Hotels, clinics, showrooms and offices want a colleague or doctor who is elsewhere to be present in the room: to drive up to a visitor, face them and talk. They need an indoor telepresence robot with a screen for a face, which also greets and guides visitors by itself. It has no arms and carries no load.

A specialist maker sells it through dealers, who deliver it by car and repair it on site with hand tools. It is a middle-priced product: cost matters, but so does a finish fit for a reception hall.

It works among people on hard floors and short carpet, with wet shoes, mops and spilt drinks about. It must notice people, furniture, glass doors and stairs, charge itself at a dock (sold separately), and offer a stop control that any bystander can reach. With a flat battery it must stay put on a ramp, yet one person must be able to wheel it away.

The maker has an assembly shop and a small machine shop. Suppliers nearby offer casting, sheet and tube work, moulding, forming, printing, gear cutting, spinning, woodwork, coating and electronics.

| Need | Target or limit |
|---|---|
| Volume | 150 a year |
| Base, in plan | at most 450 × 450 mm |
| Height | at most 1,250 mm |
| Mass | at most 22 kg |
| Screen | diagonal at least 190 mm, centre 900 to 1,150 mm high |
| Screen's movement | ±50° sideways, ±20° up and down |
| Speed | at least 0.7 m/s |
| Running time | 6 h a charge |
| Ramp and sill | 1:12; 10 mm, both ways |
| Stairs | stops before the edge from full speed |
| Steady push at the top without tipping | 20 N |
| Knocks without damage | 50 N at the top, 150 N at the base |
| Hand pressing down on base or stop control | 100 N |
| Lifting by the upper body | 180 N |

---

**What the numbers ask**

I plan for 18 kg, a weight of 177 N. A 1:12 ramp then pulls with 15 N, or 0.55 N m on each of two 150 mm wheels. That is little. The hard cases are the 10 mm sill, the stairs, and a head more than a metre up on a base under 450 mm.

**Two driven wheels and two castors**

The drive wheels stand 326 mm apart in a roller-shaped front, with two 75 mm castors behind under a low box. The robot turns on the spot about the drive axle. Castors at both ends would resist a push from either side, but without springs they would lift the drive wheels off the floor at a sill.

A single rear castor is cheaper. I put the centre of gravity 80 mm behind the axle and 218 mm up. With one castor in the middle, the tipping line passes 83 mm from it, and 13 N at the head tips the robot sideways. With two castors the distance is 120 to 140 mm, depending on how they stand, which gives 19 to 23 N.

The chassis is a 3 mm plate. I choose S355 because a sill struck at speed loads the plate hard beside the castors' notches.

**Drive, brakes and the edge of a stair**

Gearless hub motors give 2 N m rated and 6 N m peak. At 100 rpm they reach 0.79 m/s. Only 78 mm lies between a wheel's inner face and the battery, too little for an in-line gearmotor with its brake and bearings. An aluminium saddle and cap clamp each axle on its flat.

Each hub has a spring-applied brake of 2 N m. The pair gives 4 / 0.075 = 53 N at the tyres against the ramp's 15 N. A lever in the rear wall lifts both brakes by cable, so that a dead robot can be wheeled away.

Harder braking would be wrong: at 2.5 N m a wheel, 67 N × 218 mm exceeds 177 N × 80 mm, and the castors lift. The driver therefore limits braking and reverse starts to 2 N m.

Two drop sensors look ahead and meet the floor 259 mm in front of the axle. With 0.1 s of delay, a stop at 18 kg from the motors' 0.79 m/s would take 79 + 156 = 235 mm down the ramp, the wheels' inertia included, and leave only 24 mm. The controller therefore limits the speed to 0.72 m/s: 72 + 156 × (0.72 / 0.79)² = 202 mm down the ramp, and about 165 mm on the level. Two more look out behind, where speed is limited to 0.3 m/s.

**A steel spine inside thin covers**

A self-supporting plastic torso would have to carry the head's loads through bonded seams. Instead, a welded steel frame carries them and the covers only hang on it. Two 20 × 30 × 2 mm uprights rise from the chassis to a folded bridge, and a 40 × 20 × 2.5 mm mast leans back 7° from there. A 50 N knock at the head gives about 30 MPa in the uprights at their cable slots, and slightly less in the mast.

The lidar sits between the uprights, under the bridge, and scans about 184 mm above the floor. Each upright hides about 32° toward the rear, which is the price of a straight load path. As the box swings through these sectors in a turn, a sonar must watch each.

**Turning and nodding the face**

A bought 8.7 inch tablet is screen, camera and microphone in one. Two equal 12 V bus servos move it, each rated at 0.8 N m.

For pan, setting the neck straight on a servo is simplest, but leads would have to run round the outside and the servo's bearing would take every knock. So the servo stands 34 mm ahead of the axis and drives a hollow spindle through a 1:1 gear pair. Two 6805 bearings, 35 mm apart, carry the spindle. The 50 N knock loads the upper one with about 300 N. Three leads pass through the lined bore. A 5 N finger at the screen's edge asks 0.47 N m.

For tilt, the head's estimated 0.6 kg hangs 77 mm ahead of the axis when fully forward: 0.45 N m. One arm sits on the servo's horn; the other runs on a small bearing and carries two stop pins, so that a knock ends in the stops. On its way there it drives the servo's gears: 50 N at the top ask 6.4 N m, against the servo's 4.1.

**Seeing glass, tables and people**

Lidar can miss glass, so three sonars look out of the roller front, the outer two splayed by 50°. A depth camera in the torso covers what overhangs the scanning plane.

**Covers at 150 a year**

An injection tool for every cover doesn't pay at this volume. Deck, lid and both torso covers are vacuum-formed in ABS, 2.5 mm thick. Sheet can't carry bosses, so ribs, rails and posts are bonded inside.

The roller front has horns, lugs and a ledge that forming can't give. It is moulded in a plain two-part tool along the driving direction, with 0.6° of draft; angled holes are drilled afterwards, which saves slides. Over three years and 450 pieces I expect that to beat printing.

Small housings are sintered from PA12. Flat metal is laser-cut. Saddles and arms are milled, spindle and bearing housing turned.

**Spilt drinks, stop and wiring**

The seam between deck and lid lies over a steel gutter that empties into the wheel wells. Each circuit board in the base has a wall toward its wheel, a roof, and closed chassis below.

One stop button stands upright on the torso's back, 700 mm high and over the castors. From the front one would have to reach round the torso for it, so a second stands on the front, 620 mm high, below the loudspeakers and 58 mm behind the axle. A palm on either presses the robot onto its wheels; 100 N load the bond of the front console with under 1 MPa. Either button cuts power to wheels and neck, the brakes close, and the computer runs on. The head may then nod to its stop.

The 25.2 V, 11.6 Ah pack lies over the axle, where its weight helps the tyres grip. The harness rises inside the uprights, through open notches in the ribs, and into the spindle.

Motors, castors, servos, tablet, computer, motor driver, sensors and battery are bought.

**Putting together and taking apart**

The chassis receives saddles, castors and boards, then motors, roller front and box. The welded stand follows, then neck, head and torso covers. Lidar, driver, battery, deck, computer and lid go in last, because these are what a dealer changes. The lidar slides forward after two screws. The lid frees the deck's screws and the computer, which is unscrewed from below; the deck frees the battery. The torso front is notched round the neck and comes off with the head in place.

**Check against the brief**

- Volume: met; one moulding tool, and otherwise processes for small series.
- Base: met as drawn, 398 × 362 mm with the brake lever. The longer base that tipping asks for adds about 65 mm; these 427 mm are to be checked against 450 once the robot is weighed, as a lighter one needs more.
- Height: met, 1,100 mm upright and 1,118 mm with the screen tilted back.
- Mass: 18 kg by estimate; to be weighed.
- Screen: met, 219 mm, with its centre at 992 to 1,051 mm over the tilt.
- Movement: met, ±60° and ±25°.
- Speed: met, 0.72 m/s as limited for the stairs.
- Running time: 292 Wh / 48 W = 6.1 h when new. There is no reserve for ageing, so the pack needs cells of 3.5 Ah instead of 2.9, which give 353 Wh and 7.4 h; to be tested.
- Ramp: met, climbing and holding.
- Sill, forward: missed from rest on a wet floor, else to be tested. The castors bear about 76 N on the edge and need 0.93 of that as pull: 2.7 N m a wheel and a grip of 0.7, which a wet floor won't give. The longer base loads the castors more and raises this to 3.1 N m and 0.92. The controller therefore takes sills at a run: at 0.72 m/s the robot has 4.7 J, and lifting the castors takes 0.9 J. What the blow takes, and does to the plate, must be worked out.
- Sill, in reverse: missed from rest. It asks about 2.3 N m a wheel and the limit is 2. The longer base asks 2.7 and keeps the castors down to just under 3.8, so the limit must be raised. Its grip of 0.72 is to be tested on a dry floor. A wet one won't give it, and a run can't be counted on: 0.3 m/s brings 0.8 J, less than the 0.9 J for the castors. There reversing stays missed, and the robot turns round and takes the sill forward.
- Stairs: 202 against 259 mm at 18 kg; to be tested, as more mass lengthens the stop. The tyres need a grip of 53 / 165 = 0.32, and about 0.38 with the longer base; if a wet floor gives less, the beams must reach further.
- Tipping: missed. With the wheels braked, 13 N tips it forward; backward it takes 17 to 22 N and sideways 19 to 23 N, depending on how the castors stand. A longer base must cure this, at the cost of a robot that is easy to lift and steer: weight and castors move back, and the castors apart in a wider box, until every tipping line lies 20 × 1,100 / 177 = 124 mm from the centre of gravity. That is 20 N with nothing to spare, on an estimated weight, so the push is to be tested.
- Knocks, pressing and lifting: the steel frame has ample reserve, at 30 MPa against a yield point of 235; covers and neck are to be tested. The tilt drive needs a slip clutch, unless its gears are shown to bear the knock. 50 N also exceed the push that tips the robot, so how long they may last has to be worked out.
- Docking, noticing people and glass, and spilt drinks: to be tested. Beside the box, noticing is missed in the two sectors that the uprights hide. The strip that the box sweeps there is under 100 mm wide, and about 160 mm with the longer base, so a sonar that sees so near has to be found, and its place in the wider box. Glass behind is missed too: no sonar looks back, and one must.
- Stop control: met, with one button behind and one in front, both struck downward.
- Finish: not shown; the sintered pod, consoles and head are grainy beside formed ABS and need smoothing and paint.
- Delivery and repair: met; 1,100 mm long, it lies in a car with the rear seats folded, and hand tools undo every screw.
- Price: not costed; to be done before release.

The longer base, the higher reverse limit that goes with it, the rear sonars, the larger cells and the paint on the sintered covers aren't in the model that follows yet, and hold up its release.

design.py (build123d, millimetres) builds the pieces and their assembly, and ends with product, the parts list, where each made piece names the folder of its shop programs. Its other words: bodies: what moves as one, the first standing still; joins: how the copies of a body hold; joints: a tree, each at 0 in the pose drawn; holds_by: the pair that keeps a setting, or hand, or load; stops: copies that meet at the end of a range; couples: gears, screws, belts and cables; rolls: how it runs on the floor; cables: drawn only; order: each copy with the way it comes from, and how far; show: about six seconds of the product at work; along: threaded on before the wire is fixed; yearly: how many are made in a year; spec: the ratings, loads, sizes and flows of such a product; drives: what moves each axis. Part 1 of 4:

FILE: design.py
"""Telepresence robot: two hub motors in a roller-shaped base, a leaning blade of a torso, a tablet head on a pan-tilt neck.

The origin lies on the floor between the drive wheels; the robot faces -y.
"""
import functools
import math

from build123d import *


RIGHT, LEFT, BACK, FRONT, UP, DOWN = (1, 0, 0), (-1, 0, 0), (0, 1, 0), (0, -1, 0), (0, 0, 1), (0, 0, -1)
LOW = (Align.CENTER, Align.CENTER, Align.MIN)


def pairs(*points):
    """Each point on the left and on the right of the middle plane."""
    return [(side * p[0], *p[1:]) for p in points for side in (-1, 1)]


def grid(across, along, at=(0, 0)):
    """The four corners of a rectangular hole pattern."""
    return [(at[0] + i * across / 2, at[1] + j * along / 2) for j in (-1, 1) for i in (-1, 1)]


def ring(d, angles, at=(0, 0)):
    """Points on a pitch circle."""
    return [(at[0] + d / 2 * math.cos(math.radians(a)), at[1] + d / 2 * math.sin(math.radians(a))) for a in angles]


def level(points, z):
    return [(x, y, z) for x, y in points]


WALL, SEAM, GLUE, FIT = 2.5, 0.4, 0.1, 0.25  # covers: wall, gap at a seam, bond line, room round a unit in a printed seat
CLEAR = {2: 2.4, 2.5: 2.9, 3: 3.4, 4: 4.5, 5: 5.5, 6: 6.6, 2.2: 2.6, 2.9: 3.4, 3.5: 4}  # clearance holes
PILOT = {2.2: 1.7, 2.9: 2.3, 3.5: 2.8}  # pilot holes of thread-forming screws
PITCH = {2: 0.4, 2.5: 0.45, 3: 0.5, 4: 0.7, 5: 0.8, 6: 1, 10: 1.5}
CORNERS = (45, 135, 225, 315)
DRAFT = 0.6  # degrees, on the moulded roller shell
RAKE = math.tan(math.radians(DRAFT))

# Drive wheels
TRACK, TYRE_R, TYRE_W = 326, 75, 28
AXLE_Z = TYRE_R
HUB_R, HUB_W, AXLE_D, AXLE_FLAT, AXLE_END = 56, 40, 15, 6, 62
SADDLE_X, SADDLE_L, SADDLE_W, SADDLE_LIP, CAP_T = 121, 36, 44, 4, 14
SADDLE_HOLES = grid(18, 30)
WHEEL_WALL_X, WHEEL_WALL_T, WHEEL_WALL_R, WHEEL_WALL_Y, WHEEL_WALL_HOLES = SADDLE_X + SADDLE_L / 2, 1.5, 79, (-69, -61, 90), pairs((15, 52))  # nose, step, rear; y, z
BUMPER_X, BUMPER_W, BUMPER_T, BUMPER_R, TYRE_GAP, KEY_HOLE = 182, 16, 4, 3, 2, 9.5

# Roller
ROLLER_R, ROLLER_Z, ROLLER_X, SKIRT_Z = 86, 78, 188, 14
SIDE_X, SIDE_CHAMFER, DISC_R, DISC_T = 199, 8, 75, 2
FLANGE_R, FLANGE_T, CLIP_ANGLES, CLIP_ARC, CLIP_T, CLIP_BARB = 78, 3, (-25, 55, 125, 205), 10, 1.6, 1.2
LEDGE, LEDGE_T, ARCH_X, ARCH_RIB_X, ARCH_WEB_R, ARCH_WEB_TOP = 5, 1.5, 156, 166, 80.5, 104
SPIGOT_T, SPIGOT_Z, EAR_W, EAR_Z, TONGUE_T = 4, 26, 11, 147, 8  # the side cap's spigot; a flat in the flanges' bore keys it, and leaves the ears that join shell and arch
EAR_SCREWS = pairs((ROLLER_X, -EAR_W / 2, EAR_Z + 4.5))
DECK_Z, DECK_X, DECK_EDGE_Z, DECK_CORNER, DECK_END = 140, 182, 108, 22, 60
HUMP_X, HUMP_SLOPE, DECK_BLEND, HUMP_BLEND = 99, 0.72, 14, 7
SONAR_D, SONAR_FACE, SONAR_L, SONAR_Z = 21, 23, 18, 66
SONAR_X, SONAR_Y, SONAR_SPLAY, HORN_R, HORN_ANGLE, HORN_WALL = 108, -74, 50, 13, 13, 2
PANEL_W, PANEL_Z0, PANEL_Z1, NICHE_W, NICHE_Z0, NICHE_Z1 = 80, 40, 81, 38, 43.5, 78
NICHE_Y, PANEL_SONAR_Y, HOLDER_W, TRUNNION_D, RECEIVER_Z, RECEIVER_D = -66, -78, 25, 6, 48, 4
PANEL_SCREWS = pairs((47, -73, 62))

# Rear box
BOX_X, BOX_Y, BOX_R, BOX_Z, BOX_TOP, BOX_T = 159, 262, 25, 20, 128, 3
LIP, LIP_Z, LID_DRAFT, LID_EDGE_R, LID_Y = 6, 107, 7, 6, DECK_END + SEAM
LID_SLOT, LID_NOTCH_X = (68, 157, 6), ARCH_X - 1  # half width, rear, corner
BOX_POST, INSERT = 12, (4, 6)
BOX_POSTS = pairs(*[(BOX_X - BOX_T - GLUE - BOX_POST / 2, y) for y in (104, 152)], (56, BOX_Y - BOX_T - GLUE - BOX_POST / 2))
LID_SCREWS = BOX_POSTS[:2] + BOX_POSTS[4:]
SWITCH_AT, SWITCH, SOCKET_AT, SOCKET_D = (85, BOX_Y, 88), (30, 11, 25), (118, BOX_Y, 88), 8
ANTENNA_AT = (BOX_X - BOX_T, 195, 100)
GUTTER_X, GUTTER_Y, GUTTER_Z, GUTTER, GUTTER_T, GUTTER_HOLE = 146, 61, 117, 20, 1.5, 8.5  # a square channel under the seam of deck and lid

# Chassis
PLATE_Z, PLATE_T, PLATE_FRONT, PLATE_NOSE, PLATE_WAIST, PLATE_X, PLATE_Y = 22, 3, -53, 140, 68, 155, 258
PLATE_HIP, PLATE_TAIL = 161, 64
FLOOR = PLATE_Z + PLATE_T
NOSE_SCREWS, ARCH_SCREWS, LUG_H, LUG_FLOOR = pairs((52, -46), (131, -46)), pairs((148, 75), (148, 89)), 13, 2.55
DECK_POST_X, DECK_POST_Y, DECK_POST_W, DECK_RAIL_W = 79, (-30, 22), 10, 22
DECK_POSTS = pairs(*[(DECK_POST_X, y) for y in DECK_POST_Y])
DECK_SCREW_Y, DECK_SCREW_Z, DECK_SCREW_L, DECK_LUG, DECK_INSERT = 33, 130.5, 70, 8, (5, 6)
CASTOR_X, CASTOR_Y, CASTOR_H, CASTOR_R, CASTOR_W, CASTOR_TRAIL, CASTOR_STUD, WELL_R = 98, 201, 96, 37.5, 22, 18, 20, 57
BRACKET_W, BRACKET_T, BRACKET_FOOT, BRACKET_WEB = 44, 4, 85, 139
BRACKET_HOLES = grid(28, 30, (0, 108))
DRIVER, DRIVER_Y, DRIVER_FLANGE = (118, 76, 30), 14, 3
DRIVER_HOLES = grid(108, 66)
BATTERY, BATTERY_Y, STRAP_X, STRAP_W = (130, 76, 70), 0, 34, 20  # over the axle, where its weight gives the tyres grip
TRAY_Y, TRAY_L, TRAY_T, TRAY_LIP, TRAY_SINK, TRAY_POST, MAT_T, SQUEEZE = 8.5, 92, 3, 16, 6.8, 30, 4, 0.7  # foam is squeezed by 30%
TRAY_Z = FLOOR + DRIVER_FLANGE + TRAY_POST
BATTERY_Z = TRAY_Z + TRAY_T + SQUEEZE * MAT_T
COMPUTER, COMPUTER_Y, COMPUTER_POST, COMPUTER_HOLES = (115, 78, 36), 207, 50, grid(56, 54)
COMPUTER_Z, USB_X, USB_H, SUPPLY_H = FLOOR + COMPUTER_POST, (-33, -11, 11, 33), 10, 24
RELEASE, RELEASE_Y, RELEASE_NOSE, RELEASE_HOLES, RELEASE_THREAD = (44, 58, 22), 214, 18, pairs((16, 11)), 9  # the brake release's housing, and its pivot from the front face
LEVER, LEVER_HUB, LEVER_SWING, LEVER_SLOT, LEVER_Z = (8, 62, 9), 10, 36, (54, 11), FLOOR + RELEASE[2] / 2
BOARD, BOARD_X, BOARD_Y, STANDOFF_L = (66, 100, 1.6), 105, 81, 10
BOARD_Z, BOARD_HOLES, BOARD_R, BOARD_SCREW_HOLE = PLATE_Z + STANDOFF_L, grid(57, 91), 3, 3.2
COVER, COVER_T, COVER_Y, COVER_TONGUE, COVER_Z = (67, 130, 8), 1, 92.5, (14, 6), CASTOR_H + BRACKET_T  # over each board: width, length, lip
COVER_POSTS, COVER_SEATS = pairs((BOARD_X, 26.5)), pairs((BOARD_X, 152))
POWER_PLUGS = dict(battery=(-13.1, 44), switch=(12, 44), driver=(-26, 21), stop=(28, 31), charge=(-14, -45),
                   computer=(-28, 6), torso=(-28, -10), controller=(-28, -31), signals=(28, -19))
CONTROL_PLUGS = dict(power=(28, 32), computer=(28, 16.5), driver=(28, 2), signals=(28, -15), release=(28, -31), servos=(14, 44), receiver=(-22, -31),
                     sonar1=(-16, -44), sonar2=(12, -44), sonar3=(-2, -44), drop1=(-8, -31), drop2=(6, -31), drop3=(-15, 44), drop4=(-1, 44))
DROP, DROP_EAR, DROP_EAR_T, DROP_PAD, DROP_SIGHT, DROP_SIGHT_L = (8, 9, 4), 8, 1.6, 5.5, 5, 18  # a drop sensor's body and ear; its pad and sight hole
FRONT_DROP, FRONT_DROP_LEAN, FRONT_DROP_SPLAY = (127, -60, 80), 69, 17  # behind a sonar's horn; degrees from the vertical, and outward
REAR_DROP, REAR_DROP_LEAN = (14.5, -4, 24.5), 40  # from the centre of the box's corner: outward, sideways, height
CONTACT_Y, CONTACT_X, CONTACT_Z, CONTACT_D, CONTACT_SCREW = -34, 14, 15, 16, 30
CONTACT_T, CONTACT_HEX, CONTACT_SHANK, CONTACT_RELIEF, CONTACT_L = 2, (17, 2.5), 6, (3, 1.5), 23  # the collar: across flats, thick
NUT_M4, SPRING_WASHER, TERMINAL_T, TERMINAL_L, TERMINAL_TURNS = (4, 7, 3.2), (4.3, 9, 0.5), 0.8, 15, (-40, 0)

# Stand in the gap
FOOT_X, FOOT_Y0, FOOT_Y1, FOOT_Z, FOOT_T = 75, 61, 166, 141, 3
FOOT_TOP = FOOT_Z + FOOT_T
RAIL_T = 4
RAIL_Z = DECK_Z - WALL - 0.5 - RAIL_T
POST_X, POST_Y, POST_W, POST_D, POST_WALL, BRACE_RUN, BRACE_RISE = 55, 138, 20, 30, 2, 27, 35
POST_FRONT = POST_Y - POST_D / 2
SOLE_T, SOLE_Y, SOLE, POST_TOP = 6, 134, (140, 54), 290
CABLE_Z, CABLE_SLOT, LEAD_HOLE, BUSH_WALL = 106, (13, 40), 22, 1.3  # each passes a USB-A plug of 16 x 8
SOLE_HOLES = grid(56, 36, (0, SOLE_Y))
LIDAR_Y, LIDAR_Z, LIDAR_R, LIDAR_H, ROTOR_R, ROTOR_H = 107, 150, 35, 26, 29, 15
PEDESTAL_X, PEDESTAL_Y, PEDESTAL_R, PINS, PIN_D, PIN_L = 53, 74, 43, pairs((44, 81)), 3, 30
PEDESTAL_SCREWS, PEDESTAL_TAIL, LIDAR_HOLES, LIDAR_LEAD, LIDAR_SOCKET = pairs((20, 160)), 5, ring(50, CORNERS), (0, 145), 10
ROOF_Z, ROOF_Y, BRIDGE_T, BRIDGE_L = 200, 73, 4, 55

# Torso: the front's middle line is a wide arc, a tight bend and a straight shelf
TORSO_Y, TORSO_Z, BLADE_R, BLADE_LEAN, BEND_R, SHELF_LEAN, SHELF_L = 38, 199, 2040, 19.2, 40, 74, 125
CROWN_R, CREASE_LOW, CREASE_TOP = 290, 92, 66
HEM_X, HIP_X, HIP_Z, TOP_X, TOP_Z, TIP_CORNER, TIP_Y = 96, 124, 246, 69, 884, 254, 275
GRILLE_Z, GRILLE_RUN, GRILLE_STEP, GRILLE_PITCH, GRILLE_OVALS, GRILLE_HOLE = 734, 74, 5.3, 5.2, 7, 2
CAMERA_Z, BEZEL, BEZEL_TOP, BEZEL_Y, BEZEL_GROOVE, BEZEL_RIM, WINDOW = 364, (95, 36), (77, 19), 40.5, (0.8, 1.4), 0.8, (73, 15, 2)
CAMERA_SLOT, CAMERA, CAMERA_Y, CAMERA_SCREWS = (78, 20), (90, 25, 25), 53, 45
BACK_TOP, BACK_X0, BACK_X1, BACK_Y0, BACK_Y1, BACK_R = 800, 76, 35, POST_Y + POST_D / 2 + WALL, 192, 9
BACK_SCREWS = [(32, 272), (36, 458), (33, 637), (13, 790)]  # x, z
STOP_Y, STOP_Z, STOP_D, STOP_NUT = 206, 700, 16, (19, 3)  # the stop button stands upright, over the castors
CONSOLE_W, CONSOLE_T, CONSOLE_H, CONSOLE_SCREWS, CONSOLE_LEAD = 40, 3, (31, 54), grid(28, 30, (0, 676)), 14  # its height at the tip and at the root; x, z
FRONT_STOP, FRONT_LEAD_Z = (58, 620), 592  # the second stop button's y and z, between axle and castors; its lead's hole
RIBS, RIB_T, RIB_H, RIB_NOTCH, FLOOR_SCREW = (450, 629), 3, 18, 14, (32, 256)
POD = [(806, 26, 189), (817, 31, 214), (836, 35, 230), (843, 42, 262), (853, 46, 271), (930, 46, 271)]  # z, half width, rear
SPEAKER_S, SPEAKER, BAFFLE_V, AMPLIFIER, AMPLIFIER_AT = 33, (52, 42, 17), 11, (40, 26, 9), (0, 115)
MAST_Z, MAST_LEAN, MAST_W, MAST_D, MAST_WALL, MAST_R, MAST_L = 296, 7, 40, 20, 2.5, 4, 495
CAMERA_BOLT, CHEEK_BOLTS, CHEEK_DOWELS = 98, (446, 474), (432, 488)  # along the mast, from the bridge's knee
CAMERA_BOLT_X, DOWEL = 10, (5, 50)

# Neck
PAN_Y, TURRET_R, TURRET_Z0, TURRET_Z1, WAIST_R, WAIST_Z = 225, 32, 892, 939, 20, 947
COLLAR_R0, COLLAR_R1, COLLAR_Z, COLLAR_CHAMFER = 33, 40.5, 931, 6
NECK_X, NECK_Y0, NECK_Y1, NECK_Z0, NECK_Z1, TILT_Y, TILT_Z = 22, 189, 251, 955, 988.5, 211, 972
ARM_GAP, ARM_T, ARM_R, ARM_Z0, ARM_Z1 = 0.5, 6, 13, 968, 1016
ARM_X, ARM_SCREWS = NECK_X + ARM_GAP, (976, 1008)
IDLER_R, TILT_PIN, TILT_PIN_R, TILT_PIN_ANGLES, TILT_GROOVE = 17, (4, 10), 12, (-60, 60), (4.5, 4)  # the tilt's stop: two pins in two grooves
PAN_RANGE, PAN_STOP, TILT_RANGE, TILT_STOP = 60, 65, 25, 30  # degrees each way: in work, and to the hard stops
STOP_PIN, STOP_PIN_AT, TURRET_FLOOR, BUSH_FLANGE = (5, 20), (0, 26), 4, (17, 1)
NECK_PLATE_Z, NECK_PLATE_T, CHEEK_T = 878, 5, 6
NECK_PLATE_TOP, CHEEK_X = NECK_PLATE_Z + NECK_PLATE_T, MAST_W / 2 + CHEEK_T / 2
HOUSING_HOLES, COLLAR_HOLES = grid(2 * CHEEK_X, 24), ring(COLLAR_R0 + COLLAR_R1, (30, 90, 150))
HOUSING_Z, HOUSING_L, HOUSING_D, HOUSING_FLANGE, HOUSING_PILOT = 879, 42, 44, (60, 4), 40
PAN_BEARING, TILT_BEARING = (25, 28.8, 29.3, 37, 7), (6, 8.2, 8.7, 13, 5)  # 6805 and 686: bore, rings, outside, width
PAN_SEAT, TILT_SEAT = PAN_BEARING[3] - 0.02, TILT_BEARING[3] - 0.01  # N7
SPINDLE_Z, SPINDLE_TOP, SPINDLE_HEAD, SPINDLE_BORE, SPINDLE_SHOULDER = 877, 934, 34, 14, 28.5
SPINDLE_HOLES, GEAR_HOLES = ring(26, CORNERS), ring(19.5, CORNERS)
MODULE, TEETH, GEAR_W, GEAR_Z, BACKLASH = 1, 34, 8, 866, 0.1
SERVO_W, SERVO_L, SERVO_H, SERVO_END, HORN_D, HORN_T = 28.5, 46.5, 34, 11.25, 20.5, 2  # XM430 case
HORN_HOLES, SERVO_BACK_HOLES = ring(16, range(0, 360, 45)), grid(22, 40, (0, -12))
SERVO_SIDE_HOLES = grid(24, 12, (-16, SERVO_H / 2))  # along the case, along its axis
SERVO_SPACER, PIVOT_D, PIVOT_HEAD = 6, 8, (13, 2)  # the head: across flats, thick
PAN_SERVO = (MAST_W / 2 - SERVO_SPACER - SERVO_W / 2, PAN_Y - MODULE * TEETH, GEAR_Z - HORN_T - SERVO_H)
POD_SCREW = (PAN_Y, 867)  # y, z

# Head
HEAD_W, HEAD_H, HEAD_R, HEAD_Z, HEAD_Y0, HEAD_SEAM, HEAD_Y1 = 226, 145, 13, 1027.5, 141, 160.5, 163.5
SCREEN, SCREEN_Z, BEZEL_T, HEAD_WALL = (187, 116), 1026.7, 1.2, 2
BULGE, BULGE_Z, BULGE_ROOT, BULGE_TIP, SELFIE = 10, 1019, 47, 30, (-102, 1044)
CHIN_Z, CHIN_ROOT, CHIN_TIP, CHIN_Y, LENS_Z, LENS_D = 937, 38, 25.5, 167, 947.5, 11
TABLET, FOAM, FOAM_PADS, HEAD_LEAD_Z = (212.5, 8, 124.7), (20, 30, 4), grid(130, 76, (0, SCREEN_Z)), 1016
HEAD_SCREWS = [(x, HEAD_SEAM, z) for x, z in pairs((92, 960), (40, 960), (92, 1095))]
KEYS, KEY_H, KEY_TONGUE, KEY_SLIT = (-52, -32, -2), 0.6, (17, 5), 0.8  # volume down, volume up and power on the tablet's upper edge
MICROPHONES, MICROPHONE_PORT = (35, 78), 2.5
TABLET_TOP, TABLET_Y = SCREEN_Z + TABLET[2] / 2, HEAD_Y0 + BEZEL_T + TABLET[1] / 2


def facing(at, way):
    """A place whose z axis points that way."""
    return Plane(at, z_dir=way).location


def bosses(spots, way, d, length, mode=Mode.ADD):
    with Locations(*[facing(p, way) for p in spots]):
        Cylinder(d / 2, length, align=LOW, mode=mode)


def holes(spots, way, d, depth):
    bosses(spots, way, d, depth, Mode.SUBTRACT)


def tapped(spots, way, d, depth):
    """Blind threads, drilled three pitches deeper."""
    holes(spots, way, d, depth)
    holes(spots, way, d - PITCH[d], depth + 3 * PITCH[d])


def block(x0, x1, y0, y1, z0, z1, mode=Mode.ADD):
    with Locations(((x0 + x1) / 2, (y0 + y1) / 2, (z0 + z1) / 2)):
        Box(abs(x1 - x0), abs(y1 - y0), abs(z1 - z0), mode=mode)


def mirrored(points):
    """An outline from its right half."""
    return [*points, *[(-x, y) for x, y in reversed(points)]]


def turned(profile):
    """A body of revolution about z from (radius, z) points."""
    with BuildPart() as p:
        with BuildSketch(Plane.XZ):
            Polygon(*profile, align=None)
        revolve(axis=Axis.Z)
    return p.part


def bent(line, thickness, width):
    """A strip along a middle line of (y, z) points, bent at an inner radius of one thickness."""
    with BuildPart() as p:
        with BuildSketch(Plane.YZ):
            with BuildLine():
                FilletPolyline(*line, radius=1.5 * thickness)
            trace(line_width=thickness)
        extrude(amount=width / 2, both=True)
    return p.part


# ---------------------------------------------------------------- base covers

def sonar_place(side):
    """The seat of an outer sonar: it looks forward and outward."""
    a = math.radians(SONAR_SPLAY)
    return facing((side * SONAR_X, SONAR_Y, SONAR_Z), (side * math.sin(a), -math.cos(a), 0))


def barrel(r, half, mode=Mode.ADD):
    """A cylinder on the roller's axis."""
    bosses([(-half, 0, ROLLER_Z)], RIGHT, 2 * r, 2 * half, mode)


def drop_place(at, bearing, lean, ear):
    """A drop sensor's seat: its beam leans out from the vertical toward a bearing, and its ear lies level."""
    (x, y), (out, down) = ring(2, [bearing])[0], ring(2, [lean - 90])[0]
    return Plane(at, (-ear * y, ear * x, 0), (out * x, out * y, down)).location


FRONT_DROPS = [drop_place((side * FRONT_DROP[0], *FRONT_DROP[1:]), side * FRONT_DROP_SPLAY - 90, FRONT_DROP_LEAN, -side) for side in (-1, 1)]
HOLDER_DROP = drop_place(REAR_DROP, 0, REAR_DROP_LEAN, 1)


def drop_pad(place, depth, margin=0):
    with Locations(place * Pos(DROP_EAR / 2 - 0.5, 0)):
        Box(DROP[0] + DROP_EAR + 2 * margin, DROP[1] + 2 * margin, depth, align=LOW)


def drop_holes(place):
    """The sight hole, and the pilot of the sensor's screw."""
    with Locations(place):
        Cylinder(DROP_SIGHT / 2, DROP_SIGHT_L, align=LOW, mode=Mode.SUBTRACT)
        with Locations((DROP_EAR, 0)):
            Cylinder(PILOT[2.2] / 2, DROP_PAD, align=LOW, mode=Mode.SUBTRACT)


def roller_ends(inset):
    """The roller's length in plan; its ends lean in by the draft toward front and rear"""
    half, reach = ROLLER_X - inset, ROLLER_R + 10
    with BuildPart() as p:
        with BuildSketch():
            Polygon(*mirrored([(half - reach * RAKE, -reach), (half, 0), (half - reach * RAKE, reach)]), align=None)
        extrude(amount=3 * ROLLER_R, both=True)
    return p.part


def deck_opening(grow, taper=0.0):
    """All that lies above the deck's seam with the roller; with a taper, its front half."""
    start, lift = (1, -ROLLER_R * math.tan(math.radians(taper))) if taper else (DECK_END + grow, 0)
    with BuildPart() as p:
        for y in (start, -ROLLER_R - 10):
            more = grow + y * math.tan(math.radians(taper))
            with BuildSketch(Plane.XZ.offset(-y)):
                with Locations((0, DECK_EDGE_Z + ROLLER_R + lift)):
                    RectangleRounded(2 * (DECK_X + more), 2 * (ROLLER_R + more), DECK_CORNER + more)
        loft(ruled=True)
    return p.part


def deck_recess(draft):
    with BuildPart() as p:
        barrel(ROLLER_R + 5, ROLLER_X)
        barrel(ROLLER_R - WALL - SEAM, ROLLER_X, Mode.SUBTRACT)
        add(deck_opening(SEAM, -draft), mode=Mode.INTERSECT)
    return p.part


@functools.cache
def roller_wall(draft):
    """The barrel with its end flanges and the ledge that the deck lies on."""
    inner = ROLLER_R - WALL
    with BuildPart() as room:
        barrel(inner, ROLLER_X)
        add(roller_ends(FLANGE_T), mode=Mode.INTERSECT)
    with BuildPart() as bore:
        barrel(FLANGE_R, ROLLER_X + 1)
        split(bisect_by=Plane((0, 0, EAR_Z), RIGHT, (0, math.tan(math.radians(draft)), -1)))
    with BuildPart() as ledge:
        barrel(ROLLER_R - 1, ROLLER_X - 2)
        barrel(inner - SEAM - LEDGE_T, ROLLER_X, Mode.SUBTRACT)
        split(bisect_by=Plane.XY.offset(DECK_EDGE_Z - 3))
        add(deck_opening(-LEDGE, draft), mode=Mode.SUBTRACT)
    with BuildPart() as p:
        barrel(ROLLER_R, ROLLER_X + 1)
        add(roller_ends(0), mode=Mode.INTERSECT)
        add([room.part, bore.part], mode=Mode.SUBTRACT)
        add(ledge.part)
        add(deck_recess(draft), mode=Mode.SUBTRACT)
        split(bisect_by=Plane.XY.offset(SKIRT_Z))
    return p.part


def sonar_horn(side, wall):
    """A horn's hollow, or its body a wall larger. It flares about the sonar's axis, and its inner side runs straight forward"""
    seat, r = Plane(sonar_place(side).position, UP, sonar_place(side).z_axis.direction), HORN_R + 0.8 * wall
    flare, lean = math.tan(math.radians(HORN_ANGLE)), math.tan(math.radians(SONAR_SPLAY)) * math.copysign(1, -seat.y_dir.Y)
    slant = math.degrees(math.asin((flare - 0.05) / lean))
    with BuildPart() as p:
        for run in (0.5, 60):
            with BuildSketch(seat.offset(run - 0.5 - wall)):
                with BuildLine():
                    out = math.copysign(90, lean)
                    far = CenterArc((0, 0), r + run * flare, slant, -2 * (out + slant))
                    near = CenterArc((0, run * lean), r + run * 0.05, slant, 2 * (out - slant))
                    Line(far @ 0, near @ 0)
                    Line(far @ 1, near @ 1)
                make_face()
        loft(ruled=True)
    return p.part


@functools.cache
def roller_moulding():
    """The front half of the roller, before it is drilled."""
    tip, root = 6, -40
    grow = (tip - root) * RAKE
    with BuildPart() as channel:
        with BuildSketch(Plane.YZ):
            Polygon((tip, LUG_FLOOR - 0.1), (root, LUG_FLOOR - 0.1 + grow), (root, 30), (tip, 30), align=None)
        extrude(amount=8, both=True)
        with BuildSketch():
            Polygon(*mirrored([(5.1 - grow, root), (5.1, tip)]), align=None)
        extrude(amount=30, mode=Mode.INTERSECT)
    with BuildPart() as lug:  # it lies on the chassis
        with BuildSketch(Plane.YZ):
            Polygon((tip, 0.15), (root, 0.15 - grow), (root, 22), (tip, LUG_FLOOR + 1), align=None)
        extrude(amount=8, both=True)
        with BuildSketch():
            Polygon(*mirrored([(6.5 + grow, root), (6.5, tip)]), align=None)
        extrude(amount=30, both=True, mode=Mode.INTERSECT)
        add(channel.part, mode=Mode.SUBTRACT)
    with BuildPart() as fittings:
        add([sonar_horn(side, HORN_WALL) for side in (-1, 1)])
        with Locations(*level(NOSE_SCREWS, FLOOR)):
            add(lug.part)
        with Locations(*[facing(spot, FRONT) for spot in PANEL_SCREWS]):
            Cone(3, 3.3, 15, align=LOW)
        barrel(ROLLER_R - 1, ROLLER_X, Mode.INTERSECT)
    with BuildPart() as p:
        add(roller_wall(DRAFT))
        split(bisect_by=Plane.XZ)
        add(fittings.part)
        add([sonar_horn(side, 0) for side in (-1, 1)], mode=Mode.SUBTRACT)
        block(-PANEL_W / 2, PANEL_W / 2, -ROLLER_R - 1, -60, PANEL_Z0, PANEL_Z1, Mode.SUBTRACT)
        holes(PANEL_SCREWS, FRONT, PILOT[2.9], 9)
    return p.part


def make_roller_shell():
    with BuildPart() as p:
        add(roller_moulding())
        with Locations(sonar_place(-1), sonar_place(1)):
            Cylinder(SONAR_D / 2 + GLUE, 3 * HORN_WALL, mode=Mode.SUBTRACT)
        with Locations(*FRONT_DROPS):
            Cylinder(DROP_SIGHT / 2, DROP_SIGHT_L, align=LOW, mode=Mode.SUBTRACT)
        holes(level(NOSE_SCREWS, FLOOR), UP, CLEAR[4], LUG_FLOOR + 1)
        holes(EAR_SCREWS[:1], RIGHT, CLEAR[2.9], 2 * ROLLER_X)
    return p.part


def make_right_horn_saddle():
    """Bonded on the back of a horn, it seats a front drop sensor"""
    with BuildPart() as p:
        drop_pad(FRONT_DROPS[1], 3 * DROP_PAD, 1)
        add(sonar_horn(1, HORN_WALL + GLUE), mode=Mode.SUBTRACT)
        drop_holes(FRONT_DROPS[1])
    return p.part


def make_left_horn_saddle():
    with BuildPart() as p:
        add(mirror(make_right_horn_saddle(), Plane.YZ, mode=Mode.PRIVATE))
    return p.part


def make_right_arch():
    """The roller's rear half beside the box. Its wall is thickened as far as the deck, and runs on under it as a rib; a web and a buttress stand it on the chassis, and a tongue is screwed behind the shell's ear."""
    (x, first), (_, second) = ARCH_SCREWS[1::2]
    inner, outer, flange = x - 6, ARCH_X - SEAM, ROLLER_X - FLANGE_T
    with BuildPart() as tongue:
        block(flange - TONGUE_T, flange, -EAR_W, EAR_W, EAR_Z, ROLLER_Z + ARCH_WEB_R - 1)
        add(roller_ends(FLANGE_T), mode=Mode.INTERSECT)
    with BuildPart() as foot:
        block(inner, ARCH_X, first - 6, ROLLER_R, FLOOR + 1, ARCH_WEB_TOP)
        block(ARCH_X, ROLLER_X - 2, DECK_END + 2, ROLLER_R, 0, 2 * ROLLER_R)
        barrel(ROLLER_R - 1, ROLLER_X, Mode.INTERSECT)
        block(inner, outer, first - 6, second + 6, FLOOR, FLOOR + LUG_H + 2)
        with BuildSketch(Plane.YZ.offset(outer)):
            Polygon((first - 6, FLOOR), (second + 6, FLOOR), (second + 6, ROLLER_Z - 15), (ROLLER_R - 6, ARCH_WEB_TOP), (first - 6, ARCH_WEB_TOP), align=None)
        extrude(amount=-6)
        barrel(ARCH_WEB_R, ROLLER_X, Mode.SUBTRACT)
    with BuildPart() as rib:
        barrel(ROLLER_R - WALL - 2 * SEAM, ROLLER_X)
        barrel(ARCH_WEB_R, ROLLER_X, Mode.SUBTRACT)
        block(ARCH_RIB_X, ROLLER_X - 2, EAR_W + 4, DECK_END + 4, ROLLER_Z, 2 * ROLLER_R, Mode.INTERSECT)
    with BuildPart() as p:
        add(roller_wall(0))
        block(ARCH_X, ROLLER_X + 1, SEAM / 2, ROLLER_R + 1, 0, 2 * ROLLER_R, Mode.INTERSECT)
        add([foot.part, rib.part, tongue.part])
        holes(EAR_SCREWS[1:], LEFT, PILOT[2.9], FLANGE_T + TONGUE_T)
        holes(level(ARCH_SCREWS, FLOOR), UP, PILOT[3.5], LUG_H)
    return p.part


def make_left_arch():
    with BuildPart() as p:
        add(mirror(make_right_arch(), Plane.YZ, mode=Mode.PRIVATE))
    return p.part


def make_sensor_panel():
    """The insert in the roller's front: a niche with the middle sonar and the docking receiver."""
    half, gap = PANEL_W / 2, SEAM
    ear = PANEL_SCREWS[1]
    with BuildPart() as p:
        barrel(ROLLER_R, half - gap)
        block(-half, half, -ROLLER_R - 1, NICHE_Y + WALL, PANEL_Z0 + gap, PANEL_Z1 - gap, Mode.INTERSECT)
        for side in (-1, 1):
            block(side * (NICHE_W / 2 + WALL), side * half, ear[1] + WALL, 0, 0, ROLLER_R, Mode.SUBTRACT)
            block(side * (half - 2), side * (ear[0] + 5), ear[1], ear[1] + WALL, ear[2] - 6, ear[2] + 6)
        block(-NICHE_W / 2, NICHE_W / 2, -ROLLER_R - 1, NICHE_Y, NICHE_Z0, NICHE_Z1, Mode.SUBTRACT)
        block(-HOLDER_W / 2, HOLDER_W / 2, PANEL_SONAR_Y, NICHE_Y, NICHE_Z0, NICHE_Z1)
        bosses([(-NICHE_W / 2, PANEL_SONAR_Y + TRUNNION_D / 2 + 1, SONAR_Z)], RIGHT, TRUNNION_D, NICHE_W)  # the holder's trunnions, in one with the panel
        holes([(0, PANEL_SONAR_Y, SONAR_Z)], BACK, SONAR_D + 2 * FIT, 20)
        holes([(0, PANEL_SONAR_Y, RECEIVER_Z)], BACK, RECEIVER_D + 2 * FIT, 20)
        block(-RECEIVER_D / 2 - FIT, RECEIVER_D / 2 + FIT, PANEL_SONAR_Y, PANEL_SONAR_Y + 2, NICHE_Z0, RECEIVER_Z, Mode.SUBTRACT)
        holes(PANEL_SCREWS, BACK, CLEAR[2.9], WALL)
    return p.part


def make_side_cap():
    """The black rim of a roller end, about the roller's axis. Its spigot lies in the end flanges of shell and arch and is keyed by their flat;
    four clips catch behind the flanges. A blade frees the upper two with the deck off, the lower two from beneath."""
    depth, arm, flat = SIDE_X - ROLLER_X, FLANGE_R - FIT, EAR_Z - ROLLER_Z - 2 * FIT
    floor, tip = depth - DISC_T - GLUE, -FLANGE_T - 1.5
    with BuildPart() as spigot:
        with BuildSketch(Plane.XY.offset(tip)):
            Circle(arm)
            split(bisect_by=Plane.XZ.offset(-flat))
        extrude(amount=floor - 1 - tip)
        chamfer(spigot.edges().group_by(Axis.Z)[0], 0.8)
        with BuildSketch(Plane.XY.offset(tip)):
            Circle(arm - SPIGOT_T)
            split(bisect_by=Plane.XZ.offset(SPIGOT_T - flat))
        extrude(amount=depth - tip, mode=Mode.SUBTRACT)
        with Locations(*[Rot(0, 0, angle) * Pos(arm, 0) for angle in CLIP_ANGLES]):
            Box(4 * SPIGOT_T, arm * math.radians(CLIP_ARC) + 2, 2 * depth, mode=Mode.SUBTRACT)
        split(bisect_by=Plane.ZX.offset(SPIGOT_Z - ROLLER_Z))
    with BuildPart() as p:
        add(turned([(0, floor - 2), (arm + 1, floor - 2), (ROLLER_R - 3, 1.5), (ROLLER_R - 3, -2), (ROLLER_R, -2), (ROLLER_R, depth - SIDE_CHAMFER),
                    (DISC_R + 1.5, depth), (DISC_R + SEAM, depth), (DISC_R + SEAM, floor), (0, floor)]))
        add(Plane((ROLLER_X, 0, ROLLER_Z), BACK, RIGHT).to_local_coords(roller_ends(0)), mode=Mode.SUBTRACT)
        add(spigot.part)
        for angle in CLIP_ANGLES:
            catch = -FLANGE_T - 0.15 - RAKE * abs(ring(2 * FLANGE_R, [angle])[0][0])
            with BuildSketch(Plane.XZ.rotated((0, 0, angle - CLIP_ARC / 2))):
                Polygon((arm - CLIP_T, floor - 1), (arm - CLIP_T, catch - 3), (arm - 0.4, catch - 3), (FLANGE_R + CLIP_BARB, catch - 0.5),
                        (FLANGE_R + CLIP_BARB, catch), (arm, catch), (arm, floor - 1), align=None)
            revolve(axis=Axis.Z, revolution_arc=CLIP_ARC)
        block(-ROLLER_R, ROLLER_R, -ROLLER_R - 1, SKIRT_Z - ROLLER_Z, -10, 20, Mode.SUBTRACT)
        holes([(0, 0, 0)], UP, 90, depth)
    return p.part


def make_side_disc():
    with BuildPart() as p:
        with BuildSketch():
            Circle(DISC_R)
            split(bisect_by=Plane.ZX.offset(SKIRT_Z - ROLLER_Z))
        extrude(amount=DISC_T)
    return p.part


def rounded_min(a, b, blend):
    """The lesser of two radii, with a fillet where they cross."""
    return min(a, b) - max(blend - abs(a - b), 0) ** 2 / (4 * blend)


def deck_radius(x, angle):
    """From the roller's axis to the deck's face: the roller, pressed flat between two conical humps. The angle runs from the front over the top."""
    flat = (DECK_Z - ROLLER_Z) / math.sin(angle)
    hump = DECK_Z - ROLLER_Z + (abs(x) - HUMP_X) * HUMP_SLOPE
    if angle < math.pi / 2:
        return rounded_min(ROLLER_R, -rounded_min(-flat, -hump, HUMP_BLEND), DECK_BLEND)
    return -rounded_min(-flat, -rounded_min(ROLLER_R, hump, DECK_BLEND), HUMP_BLEND)


def deck_line(x, inset):
    points = []
    for degrees in range(12, 145, 6):
        a = math.radians(degrees)
        r = deck_radius(x, a)
        r -= inset * math.hypot(1, deck_radius(x + 0.5, a) - deck_radius(x - 0.5, a), (deck_radius(x, a + 0.01) - deck_radius(x, a - 0.01)) / (0.02 * r))
        points.append((x, -r * math.cos(a), ROLLER_Z + r * math.sin(a)))
    return Edge.make_spline([Vector(q) for q in points], parameters=list(range(len(points))))


def deck_skin(outer, inner=None):
    """The deck between two depths under its face, untrimmed; without the second, all that lies under the first."""
    sections = []
    for x in range(-192, 193, 8):
        top = deck_line(x, outer)
        a, b = top @ 0, top @ 1
        if inner is None:
            sections.append(Wire([top, *Wire.make_polygon([b, (x, b.Y + 5, a.Z), a], close=False).edges()]))
        else:
            under = deck_line(x, inner)
            sections.append(Wire([top, Edge.make_line(b, under @ 1), under.reversed(), Edge.make_line(under @ 0, a)]))
    return Solid.make_loft(sections)


def make_deck():
    with BuildPart() as p:
        add(deck_skin(0, WALL))
        add(deck_opening(0), mode=Mode.INTERSECT)
    return p.part


def make_box_wall():
    """One strip round the sides and the rear; its ends meet the arches."""
    with BuildPart() as p:
        with BuildSketch(Plane.XY.offset(BOX_Z)):
            RectangleRounded(2 * BOX_X, 2 * BOX_Y, BOX_R)
            RectangleRounded(2 * (BOX_X - BOX_T), 2 * (BOX_Y - BOX_T), BOX_R - BOX_T, mode=Mode.SUBTRACT)
            split(bisect_by=Plane.ZX.offset(DECK_END))
        extrude(amount=BOX_TOP - BOX_Z)
        barrel(ROLLER_R + SEAM, ROLLER_X, Mode.SUBTRACT)
        with BuildSketch(Plane.XZ.offset(-BOX_Y)):  # vents, charging socket, main switch and brake release
            with Locations((0, 72)), GridLocations(9, 0, 11, 1):
                SlotOverall(46, 3.5, rotation=90)
            with Locations(SOCKET_AT[::2]):
                Circle(SOCKET_D / 2 + 0.1)
            with Locations(SWITCH_AT[::2]):
                Rectangle(SWITCH[0] + 0.2, SWITCH[1] + 0.2)
            with Locations((0, LEVER_Z)):
                RectangleRounded(*LEVER_SLOT, 2)
        extrude(amount=BOX_T, mode=Mode.SUBTRACT)
    return p.part


def make_drop_sensor_holder():
    """Bonded into a corner of the box, flush with the wall's lower edge; about the corner's centre"""
    r, arc, height = BOX_R - BOX_T - GLUE, 80, 20
    with BuildPart() as p:
        with BuildSketch(Plane.XZ.rotated((0, 0, -arc / 2))):
            with Locations((r - 1, BOX_Z + height / 2)):
                Rectangle(2, height)
        revolve(axis=Axis.Z, revolution_arc=arc)
        drop_pad(HOLDER_DROP, 2 * DROP_PAD)
        bosses([(0, 0, BOX_Z)], UP, 2 * r, height, Mode.INTERSECT)
        drop_holes(HOLDER_DROP)
    return p.part


BOX_POST_L, BOX_POST_HOLE = DECK_Z - WALL - FLOOR, 14


def make_box_post():
    """Bonded to the wall; it is screwed to the chassis and carries the lid"""
    with BuildPart() as p:
        Box(BOX_POST, BOX_POST, BOX_POST_L, align=LOW)
        holes([(0, 0, 0)], UP, PILOT[3.5], BOX_POST_HOLE)
        holes([(0, 0, BOX_POST_L)], DOWN, INSERT[0], INSERT[1] + 2)
    return p.part


def lid_body(inset, low=LIP_Z):
    """The lid's skirt stands out over the wall."""
    out = LIP + (LIP_Z - low) * math.tan(math.radians(LID_DRAFT)) - inset / math.cos(math.radians(LID_DRAFT))
    with BuildPart() as p:
        with BuildSketch(Plane.XY.offset(low)):
            RectangleRounded(2 * (BOX_X + out), 2 * (BOX_Y + out), BOX_R + out)
        extrude(amount=DECK_Z - inset - low, taper=LID_DRAFT)
        fillet(p.edges().group_by(Axis.Z)[-1], LID_EDGE_R - inset)
    return p.part


def make_lid():
    """It slides out backward from under the foot plate, which frees the computer and the deck's screws."""
    with BuildPart() as p:
        add(lid_body(0))
        add(lid_body(WALL, LIP_Z - 1), mode=Mode.SUBTRACT)
        split(bisect_by=Plane.ZX.offset(LID_Y))
        for side in (-1, 1):
            holes([(side * LID_NOTCH_X, 0, ROLLER_Z)], (side, 0, 0), 2 * (ROLLER_R + 2 * SEAM), 20)
        with BuildSketch(Plane.XY.offset(DECK_Z)):
            RectangleRounded(2 * LID_SLOT[0], 2 * LID_SLOT[1], LID_SLOT[2])
        extrude(amount=-2 * WALL, mode=Mode.SUBTRACT)
        holes(level(LID_SCREWS, DECK_Z), DOWN, CLEAR[4], WALL + 1)  # wide, so that the lid may grow with heat
    return p.part


def make_pedestal():
    """The cup that holds the lidar between the uprights. With the two screws of its tail out, it slides forward over the deck."""
    top, (tail_x, tail_y) = LIDAR_Z + LIDAR_H, PEDESTAL_SCREWS[1]
    with BuildPart() as p:
        with BuildSketch(Plane.XY.offset(FOOT_TOP)):
            with Locations((0, (PEDESTAL_Y + POST_FRONT - BRACE_RUN - 1) / 2)):
                RectangleRounded(2 * PEDESTAL_X, POST_FRONT - BRACE_RUN - 1 - PEDESTAL_Y, 3)
            with Locations((0, LIDAR_Y)):
                Circle(PEDESTAL_R)
        extrude(amount=top - FOOT_TOP)
        with BuildSketch(Plane.XY.offset(FOOT_TOP)):
            with Locations((0, tail_y - 15)):
                RectangleRounded(2 * tail_x + 12, 42, 5)
        extrude(amount=PEDESTAL_TAIL)
        holes([(0, LIDAR_Y, LIDAR_Z)], UP, 2 * LIDAR_R + 0.6, LIDAR_H)
        seats = [(x, LIDAR_Y + y, FOOT_TOP) for x, y in LIDAR_HOLES]
        holes(seats, UP, CLEAR[3], 10)
        holes(seats, UP, 6.5, LIDAR_Z - FOOT_TOP - 3)
        with BuildSketch(Plane.XY.offset(FOOT_TOP)):  # open to the rear and above, so that nothing passes over bush and lead
            with Locations((LIDAR_LEAD[0], LIDAR_LEAD[1] + LEAD_HOLE / 2)):
                SlotCenterToCenter(LEAD_HOLE, LEAD_HOLE + 5, rotation=90)
        extrude(amount=top - FOOT_TOP, mode=Mode.SUBTRACT)
        holes(level(PEDESTAL_SCREWS, FOOT_TOP), UP, CLEAR[4], PEDESTAL_TAIL)
        for x, y in PINS:  # grooves for the tips of the guard screws
            block(x - PIN_D / 2 - 0.5, x + PIN_D / 2 + 0.5, y - PIN_D / 2 - 0.5, FOOT_Y1, ROOF_Z + BRIDGE_T - PIN_L - 0.6, top, Mode.SUBTRACT)
    return p.part


# ---------------------------------------------------------------- torso covers

def station(lean, run=0.0):
    """The plane square to the front's middle line where it leans back by that angle: x across, y inward."""
    a, b = math.radians(min(lean, BLADE_LEAN)), math.radians(lean)
    y = TORSO_Y + BLADE_R * (1 - math.cos(a)) + BEND_R * (math.cos(a) - math.cos(b)) + run * math.sin(b)
    z = TORSO_Z + BLADE_R * math.sin(a) + BEND_R * (math.sin(b) - math.sin(a)) + run * math.cos(b)
    return Plane((0, y, z), RIGHT, (0, math.sin(b), math.cos(b)))


def lean_at(z):
    return math.degrees(math.asin((z - TORSO_Z) / BLADE_R))


def half_width(z):
    return HIP_X + (TOP_X - HIP_X) * (min(z, TOP_Z) - HIP_Z) / (TOP_Z - HIP_Z)


def crease(lean):
    """Half the width of the crowned facet."""
    return CREASE_LOW + (CREASE_TOP - CREASE_LOW) * min(lean / BLADE_LEAN, 1)


def chamfer_depth(lean, x, inset):
    """How far inward the 45 degree side facet lies at x."""
    c = crease(lean)
    return CROWN_R - math.sqrt(CROWN_R ** 2 - c ** 2) + x - c + inset * math.sqrt(2)


def front_line(lean, inset):
    """Side facet, crown and side facet, from left to right; the facets run on past the trimmed edge."""
    end = half_width(station(min(lean, BLADE_LEAN)).origin.Z) + 14
    c = chamfer_depth(lean, 0, inset) - CROWN_R
    x = (-c - math.sqrt(2 * (CROWN_R - inset) ** 2 - c ** 2)) / 2
    knee, tip = chamfer_depth(lean, x, inset), chamfer_depth(lean, end, inset)
    return [Edge.make_line((-end, tip), (-x, knee)), Edge.make_three_point_arc((-x, knee), (0, inset), (x, knee)), Edge.make_line((x, knee), (end, tip))]


@functools.cache
def front_skin(outer, inner):
    """The front between two depths under its face, untrimmed; with outer None, all that lies before the inner one."""
    def section(lean, run=0.0):
        under = front_line(lean, inner)
        a, b = under[0] @ 0, under[-1] @ 1
        over = front_line(lean, outer) if outer is not None else [Edge.make_line((a.X, -90), (b.X, -90))]
        return station(lean, run) * Wire([*under, Edge.make_line(b, over[-1] @ 1), *over, Edge.make_line(over[0] @ 0, a)])

    blade = Solid.make_loft([section(-1 + (BLADE_LEAN + 1) * k / 6) for k in range(7)])
    bend = Solid.make_loft([section(BLADE_LEAN + (SHELF_LEAN - BLADE_LEAN) * k / 6) for k in range(7)])
    shelf = Solid.make_loft([section(SHELF_LEAN), section(SHELF_LEAN, SHELF_L)], ruled=True)
    return blade.fuse(bend, shelf)


def torso_outline():
    """The torso as seen from the front."""
    with BuildSketch(Plane.XZ) as s:
        Polygon(*mirrored([(HEM_X, TORSO_Z), (HIP_X, HIP_Z), (TOP_X, TOP_Z), (TOP_X, 950)]), align=None)
    return s.sketch


def shelf_outline():
    """The torso as seen from above: the shelf's rear edge is an arc."""
    with BuildSketch() as s:
        with BuildLine():
            ThreePointArc((-TOP_X, TIP_CORNER), (0, TIP_Y), (TOP_X, TIP_CORNER))
            Polyline((TOP_X, TIP_CORNER), (150, TIP_CORNER), (150, 0), (-150, 0), (-150, TIP_CORNER), (-TOP_X, TIP_CORNER))
        make_face()
    return s.sketch


NOTCH_X, NOTCH_Y = COLLAR_R1 + 0.6, PAN_Y - 2.5


def neck_opening():
    """Open to the rear, so that the front comes off past neck and collar"""
    with BuildSketch() as s:
        with Locations((0, NOTCH_Y)):
            RectangleRounded(2 * NOTCH_X, 2 * NOTCH_X, 3, align=(Align.CENTER, Align.MIN))
        with Locations((0, PAN_Y)):
            Circle(TURRET_R + 1)
    return s.sketch


GRILLE = Plane(station(lean_at(GRILLE_Z)).origin, RIGHT, -station(lean_at(GRILLE_Z)).y_dir)  # x across, y up the torso, z outward

def grille_holes():
    """Nested ovals round a middle row."""
    count = round(GRILLE_RUN / GRILLE_PITCH)
    points = [(0, GRILLE_RUN * (k / count - 0.5)) for k in range(count + 1)]
    for oval in range(1, GRILLE_OVALS + 1):
        r = oval * GRILLE_STEP
        steps = round(math.pi * r / GRILLE_PITCH)
        half = [(r, GRILLE_RUN * (k / count - 0.5)) for k in range(count)] + ring(2 * r, [180 * k / steps for k in range(steps)], (0, GRILLE_RUN / 2))
        points += half + [(-x, -y) for x, y in half]
    return points


def make_torso_front():
    with BuildPart() as p:
        add(front_skin(0, WALL))
        extrude(torso_outline(), amount=-400, mode=Mode.INTERSECT)
        extrude(shelf_outline(), amount=1000, mode=Mode.INTERSECT)
        extrude(neck_opening(), amount=1000, mode=Mode.SUBTRACT)
        with BuildSketch(Plane.XZ):
            with Locations((0, CAMERA_Z)):
                SlotOverall(*CAMERA_SLOT)
        extrude(amount=-100, mode=Mode.SUBTRACT)
        with BuildSketch(Plane.XZ.offset(-GRILLE.origin.Y + 25)):
            with Locations(*[(x, GRILLE.from_local_coords((x, y)).Z) for x, y in grille_holes()]):
                Circle(GRILLE_HOLE / 2)
        extrude(amount=-50, mode=Mode.SUBTRACT)
        holes([(0, FRONT_STOP[0], FRONT_LEAD_Z)], BACK, CONSOLE_LEAD, 40)
    return p.part


def back_y(z):
    return BACK_Y0 + (BACK_Y1 - BACK_Y0) * (max(z - HIP_Z, 0) / (BACK_TOP - HIP_Z)) ** 2


def back_place(x, z, inset=0.0):
    """A point on the back's middle facet, and the way out of it."""
    out = Vector(0, 1, back_y(z - 0.5) - back_y(z + 0.5)).normalized()
    return Vector(x, back_y(z), z) - out * inset, out


def back_line(z, inset):
    """Side facet, flat and side facet of the back at that height; its inside starts a seam behind the front's edge."""
    lean = lean_at(z)
    for _ in range(3):
        r = BLADE_R - chamfer_depth(lean, half_width(z), WALL)
        lean = math.degrees(math.asin((z - TORSO_Z) / r))
    edge = Vector(half_width(z), TORSO_Y + BLADE_R - r * math.cos(math.radians(lean)) + 2 * SEAM)
    knee = Vector(BACK_X0 + (BACK_X1 - BACK_X0) * (z - HIP_Z) / (BACK_TOP - HIP_Z), back_y(z) - WALL)
    way = (edge - knee).normalized()
    shift = Vector(-way.Y, way.X) * (WALL - inset)
    tip, knee = edge + way * 10 + shift, knee + shift + way * ((WALL - inset - shift.Y) / way.Y)
    with BuildLine(Plane.XY.offset(z)) as line:
        FilletPolyline((tip.X, tip.Y), (knee.X, knee.Y), (-knee.X, knee.Y), (-tip.X, tip.Y), radius=BACK_R - inset)
    return line.wire()


@functools.cache
def back_body(inset, z0=HIP_Z - 6, z1=BACK_TOP + 6):
    """All that lies before the back's face, less an inset."""
    sections = []
    for k in range(7):
        line = back_line(z0 + (z1 - z0) * k / 6, inset)
        a, b = line @ 0, line @ 1
        reach = Vector(0, 70 + inset, 0)
        sections.append(Wire([*line.edges(), *Wire.make_polygon([b, b - reach, a - reach, a], close=False).edges()]))
    return Solid.make_loft(sections)


CONSOLE_LEAD_Z = (CONSOLE_SCREWS[0][1] + CONSOLE_SCREWS[-1][1]) / 2
BACK_HOLES = [*[(spot, CLEAR[3.5]) for spot in pairs(*BACK_SCREWS) + CONSOLE_SCREWS], ((0, CONSOLE_LEAD_Z), CONSOLE_LEAD)]


def make_torso_back():
    with BuildPart() as p:
        add(back_body(0))
        extrude(torso_outline(), amount=-400, mode=Mode.INTERSECT)
        add(back_body(WALL), mode=Mode.SUBTRACT)
        block(-150, 150, 0, 300, HIP_Z + 0.5, BACK_TOP, Mode.INTERSECT)
        for spot, d in BACK_HOLES:
            at, out = back_place(*spot, -1)
            holes([at], -out, d, 5)
    return p.part


def console_body(inset):
    """Round about the button, with a slanted underside."""
    r, root = CONSOLE_W / 2 - inset, back_y(STOP_Z - CONSOLE_H[1]) - 1
    tip, low = (STOP_Z - height + 1.1 * inset for height in CONSOLE_H)
    with BuildPart() as p:
        with BuildSketch(Plane.XY.offset(STOP_Z - inset)):
            with Locations((0, root)):
                SlotCenterToCenter(2 * (STOP_Y - root), 2 * r, rotation=90)
        extrude(amount=-CONSOLE_H[1])
        with BuildSketch(Plane.YZ):
            Polygon((root, low), (STOP_Y + CONSOLE_W / 2 + 1, tip), (STOP_Y + CONSOLE_W / 2 + 1, STOP_Z), (root, STOP_Z), align=None)
        extrude(amount=CONSOLE_W, both=True, mode=Mode.INTERSECT)
    return p.part


def make_stop_console():
    """It carries the stop button, which is struck downward and so presses the robot on its wheels. A hexagon pocket holds the button's nut"""
    under = STOP_Z - CONSOLE_T
    with BuildPart() as p:
        add(console_body(0))
        fillet(p.edges().group_by(Axis.Z)[-1], 2)
        add(console_body(CONSOLE_T), mode=Mode.SUBTRACT)
        block(-CONSOLE_W / 2 + 1, CONSOLE_W / 2 - 1, back_y(STOP_Z) - 2, STOP_Y, under - STOP_NUT[1], under)
        bosses([(0, STOP_Y, under)], DOWN, CONSOLE_W - 2, STOP_NUT[1])
        with BuildSketch(Plane((0, STOP_Y, under), BACK, DOWN)):
            RegularPolygon(STOP_NUT[0] / 2 + FIT, 6, major_radius=False)
        extrude(amount=STOP_NUT[1], mode=Mode.SUBTRACT)
        holes([(0, STOP_Y, STOP_Z)], DOWN, STOP_D + 0.5, CONSOLE_T)
        for spot in CONSOLE_SCREWS:
            at, out = back_place(*spot, 1)
            bosses([at], out, 8, 14)
            holes([at], out, PILOT[3.5], 13)
        add(back_body(0), mode=Mode.SUBTRACT)
    return p.part


def make_front_console():
    """Bonded to the torso's front, it carries the second stop button. It is open below, where the button's nut is reached"""
    (y, z), (tip, root) = FRONT_STOP, CONSOLE_H
    with BuildPart() as p:
        for inset, mode in ((0, Mode.ADD), (CONSOLE_T, Mode.SUBTRACT)):
            with BuildSketch(Plane.XY.offset(z - inset)):
                with Locations((0, y + CONSOLE_W / 2)):
                    SlotCenterToCenter(CONSOLE_W, CONSOLE_W - 2 * inset, rotation=90)
            extrude(amount=-root, mode=mode)
        fillet(p.edges().group_by(Axis.Z)[-1], 2)
        with BuildSketch(Plane.YZ):
            Polygon((y - CONSOLE_W / 2 - 1, z + 1), (y - CONSOLE_W / 2 - 1, z - tip), (y + CONSOLE_W, z - root), (y + CONSOLE_W, z + 1), align=None)
        extrude(amount=CONSOLE_W, both=True, mode=Mode.INTERSECT)
        add(front_skin(None, -GLUE), mode=Mode.INTERSECT)
        holes([(0, y, z)], DOWN, STOP_D + 0.5, CONSOLE_T)
    return p.part


def pod_body(inset):
    with BuildPart() as p:
        for z, half, rear in POD:
            with BuildSketch(Plane.XY.offset(z + inset)):
                with Locations((0, (100 + rear - inset) / 2)):
                    RectangleRounded(2 * (half - inset), rear - inset - 100, 0.7 * half - inset)
        loft(ruled=True)
    return p.part


def soffit_body(inset):
    """What closes the shelf from below; its rear face slants up to the shelf's edge."""
    shelf = station(SHELF_LEAN)
    top = Plane(shelf.origin, RIGHT, -shelf.y_dir)
    with BuildPart() as p:
        for depth, corner, tip in ((-2, 92, 102), (22 - inset, 54, 84)):
            with BuildSketch(top.offset(-depth)):
                half, cut = TOP_X - 0.2 - inset, 1.6 * inset
                with BuildLine():
                    ThreePointArc((-half, corner - cut), (0, tip - cut), (half, corner - cut))
                    Polyline((half, corner - cut), (half, -40), (-half, -40), (-half, corner - cut))
                make_face()
        loft(ruled=True)
    return p.part


def make_pod():
    """The nape of the torso, the underside of the shelf and the pod over the pan drive, in one."""
    z0, z1 = BACK_TOP + SEAM, TOP_Z + 4
    with BuildPart() as tongue:  # it reaches down inside the back cover and takes its top screws
        add(back_body(WALL + GLUE, BACK_TOP - 24, BACK_TOP + 14))
        block(-19, 19, BACK_Y1 - 11, 300, BACK_TOP - 17, BACK_TOP + 5, Mode.INTERSECT)
        block(-18, 18, BACK_Y1 - 4, BACK_Y1 - 1, z0 + 0.5, BACK_TOP + 4.5)
    with BuildPart() as filler:  # it closes the shelf's notch behind the collar
        block(SEAM - NOTCH_X, NOTCH_X - SEAM, PAN_Y + 13, TIP_Y + 1, TOP_Z, COLLAR_Z)
        holes([(0, PAN_Y, TOP_Z)], UP, 2 * NOTCH_X, COLLAR_Z - TOP_Z)
        extrude(shelf_outline(), amount=1000, mode=Mode.INTERSECT)
        add(front_skin(0, WALL + 2 * SEAM), mode=Mode.INTERSECT)
    with BuildPart() as p:
        add(back_body(0, BACK_TOP - 5, z1))
        extrude(torso_outline(), amount=-400, mode=Mode.INTERSECT)
        split(bisect_by=Plane.XY.offset(z0))
        add(soffit_body(0))
        add(pod_body(0))
        add(back_body(WALL, BACK_TOP - 8, z1 + 3), mode=Mode.SUBTRACT)
        add(soffit_body(WALL), mode=Mode.SUBTRACT)
        add(pod_body(WALL), mode=Mode.SUBTRACT)
        add(front_skin(None, WALL + SEAM), mode=Mode.SUBTRACT)
        add([tongue.part, filler.part])
        for side in (-1, 1):
            seat, out = (side * (MAST_W / 2 + CHEEK_T), *POD_SCREW), (side, 0, 0)
            bosses([seat], out, 10, POD[-1][1] - 1 - abs(seat[0]))
            holes([seat], out, CLEAR[3], 30)
            holes([Vector(seat) + Vector(out) * 3], out, 6.5, 30)
        for x, z in pairs(BACK_SCREWS[-1]):
            at, out = back_place(x, z)
            holes([at], -out, PILOT[3.5], 15)
    return p.part


def front_y(x, z):
    """The crowned facet's face."""
    return TORSO_Y + BLADE_R - math.sqrt((BLADE_R - CROWN_R + math.sqrt(CROWN_R ** 2 - x ** 2)) ** 2 - (z - TORSO_Z) ** 2)


def bezel_line(size, y=None):
    """An oval round the camera, at a depth; without one it follows the crown, a rim's height before it."""
    run, r = (size[0] - size[1]) / 2, size[1] / 2
    half = [[(run * (1 - k / 4), r) for k in range(9)], ring(2 * r, [90 + 22.5 * k for k in range(9)], (-run, 0))]
    return Wire([Edge.make_spline([Vector(side * u, y or front_y(u, CAMERA_Z + side * v) - BEZEL_RIM, CAMERA_Z + side * v) for u, v in edge], parameters=list(range(9)))
                 for side in (1, -1) for edge in half])


def make_camera_bezel():
    with BuildPart() as mound:
        add(Solid.make_loft([bezel_line(BEZEL_TOP, BEZEL_Y), bezel_line(BEZEL), bezel_line(BEZEL, CAMERA_Y)], ruled=True))
        add(front_skin(None, -GLUE), mode=Mode.INTERSECT)
    with BuildPart() as p:
        add(mound.part)
        for grow, y0, y1, mode in ((CAMERA_SLOT[0] - WINDOW[0] - 0.6, BEZEL_Y + 3, CAMERA_Y - 1.5, Mode.ADD), (-2, BEZEL_Y, CAMERA_Y, Mode.SUBTRACT),
                                   (2 * SEAM, BEZEL_Y, BEZEL_Y + WINDOW[2] + GLUE, Mode.SUBTRACT)):  # spigot, sight hole, window seat
            with BuildSketch(Plane.XZ.offset(-y0)):
                with Locations((0, CAMERA_Z)):
                    SlotOverall(WINDOW[0] + grow, WINDOW[1] + grow)
            extrude(amount=y0 - y1, mode=mode)
        with BuildSketch(Plane.XZ.offset(-BEZEL_Y)):  # the groove round the window's rim
            with Locations((0, CAMERA_Z)):
                SlotOverall(*[size + 2 * BEZEL_GROOVE[0] for size in BEZEL_TOP])
                SlotOverall(*BEZEL_TOP, mode=Mode.SUBTRACT)
        extrude(amount=-BEZEL_GROOVE[1], mode=Mode.SUBTRACT)
    return p.part


def make_camera_window():
    with BuildPart() as p:
        with BuildSketch():
            SlotOverall(*WINDOW[:2])
        extrude(amount=WINDOW[2])
    return p.part
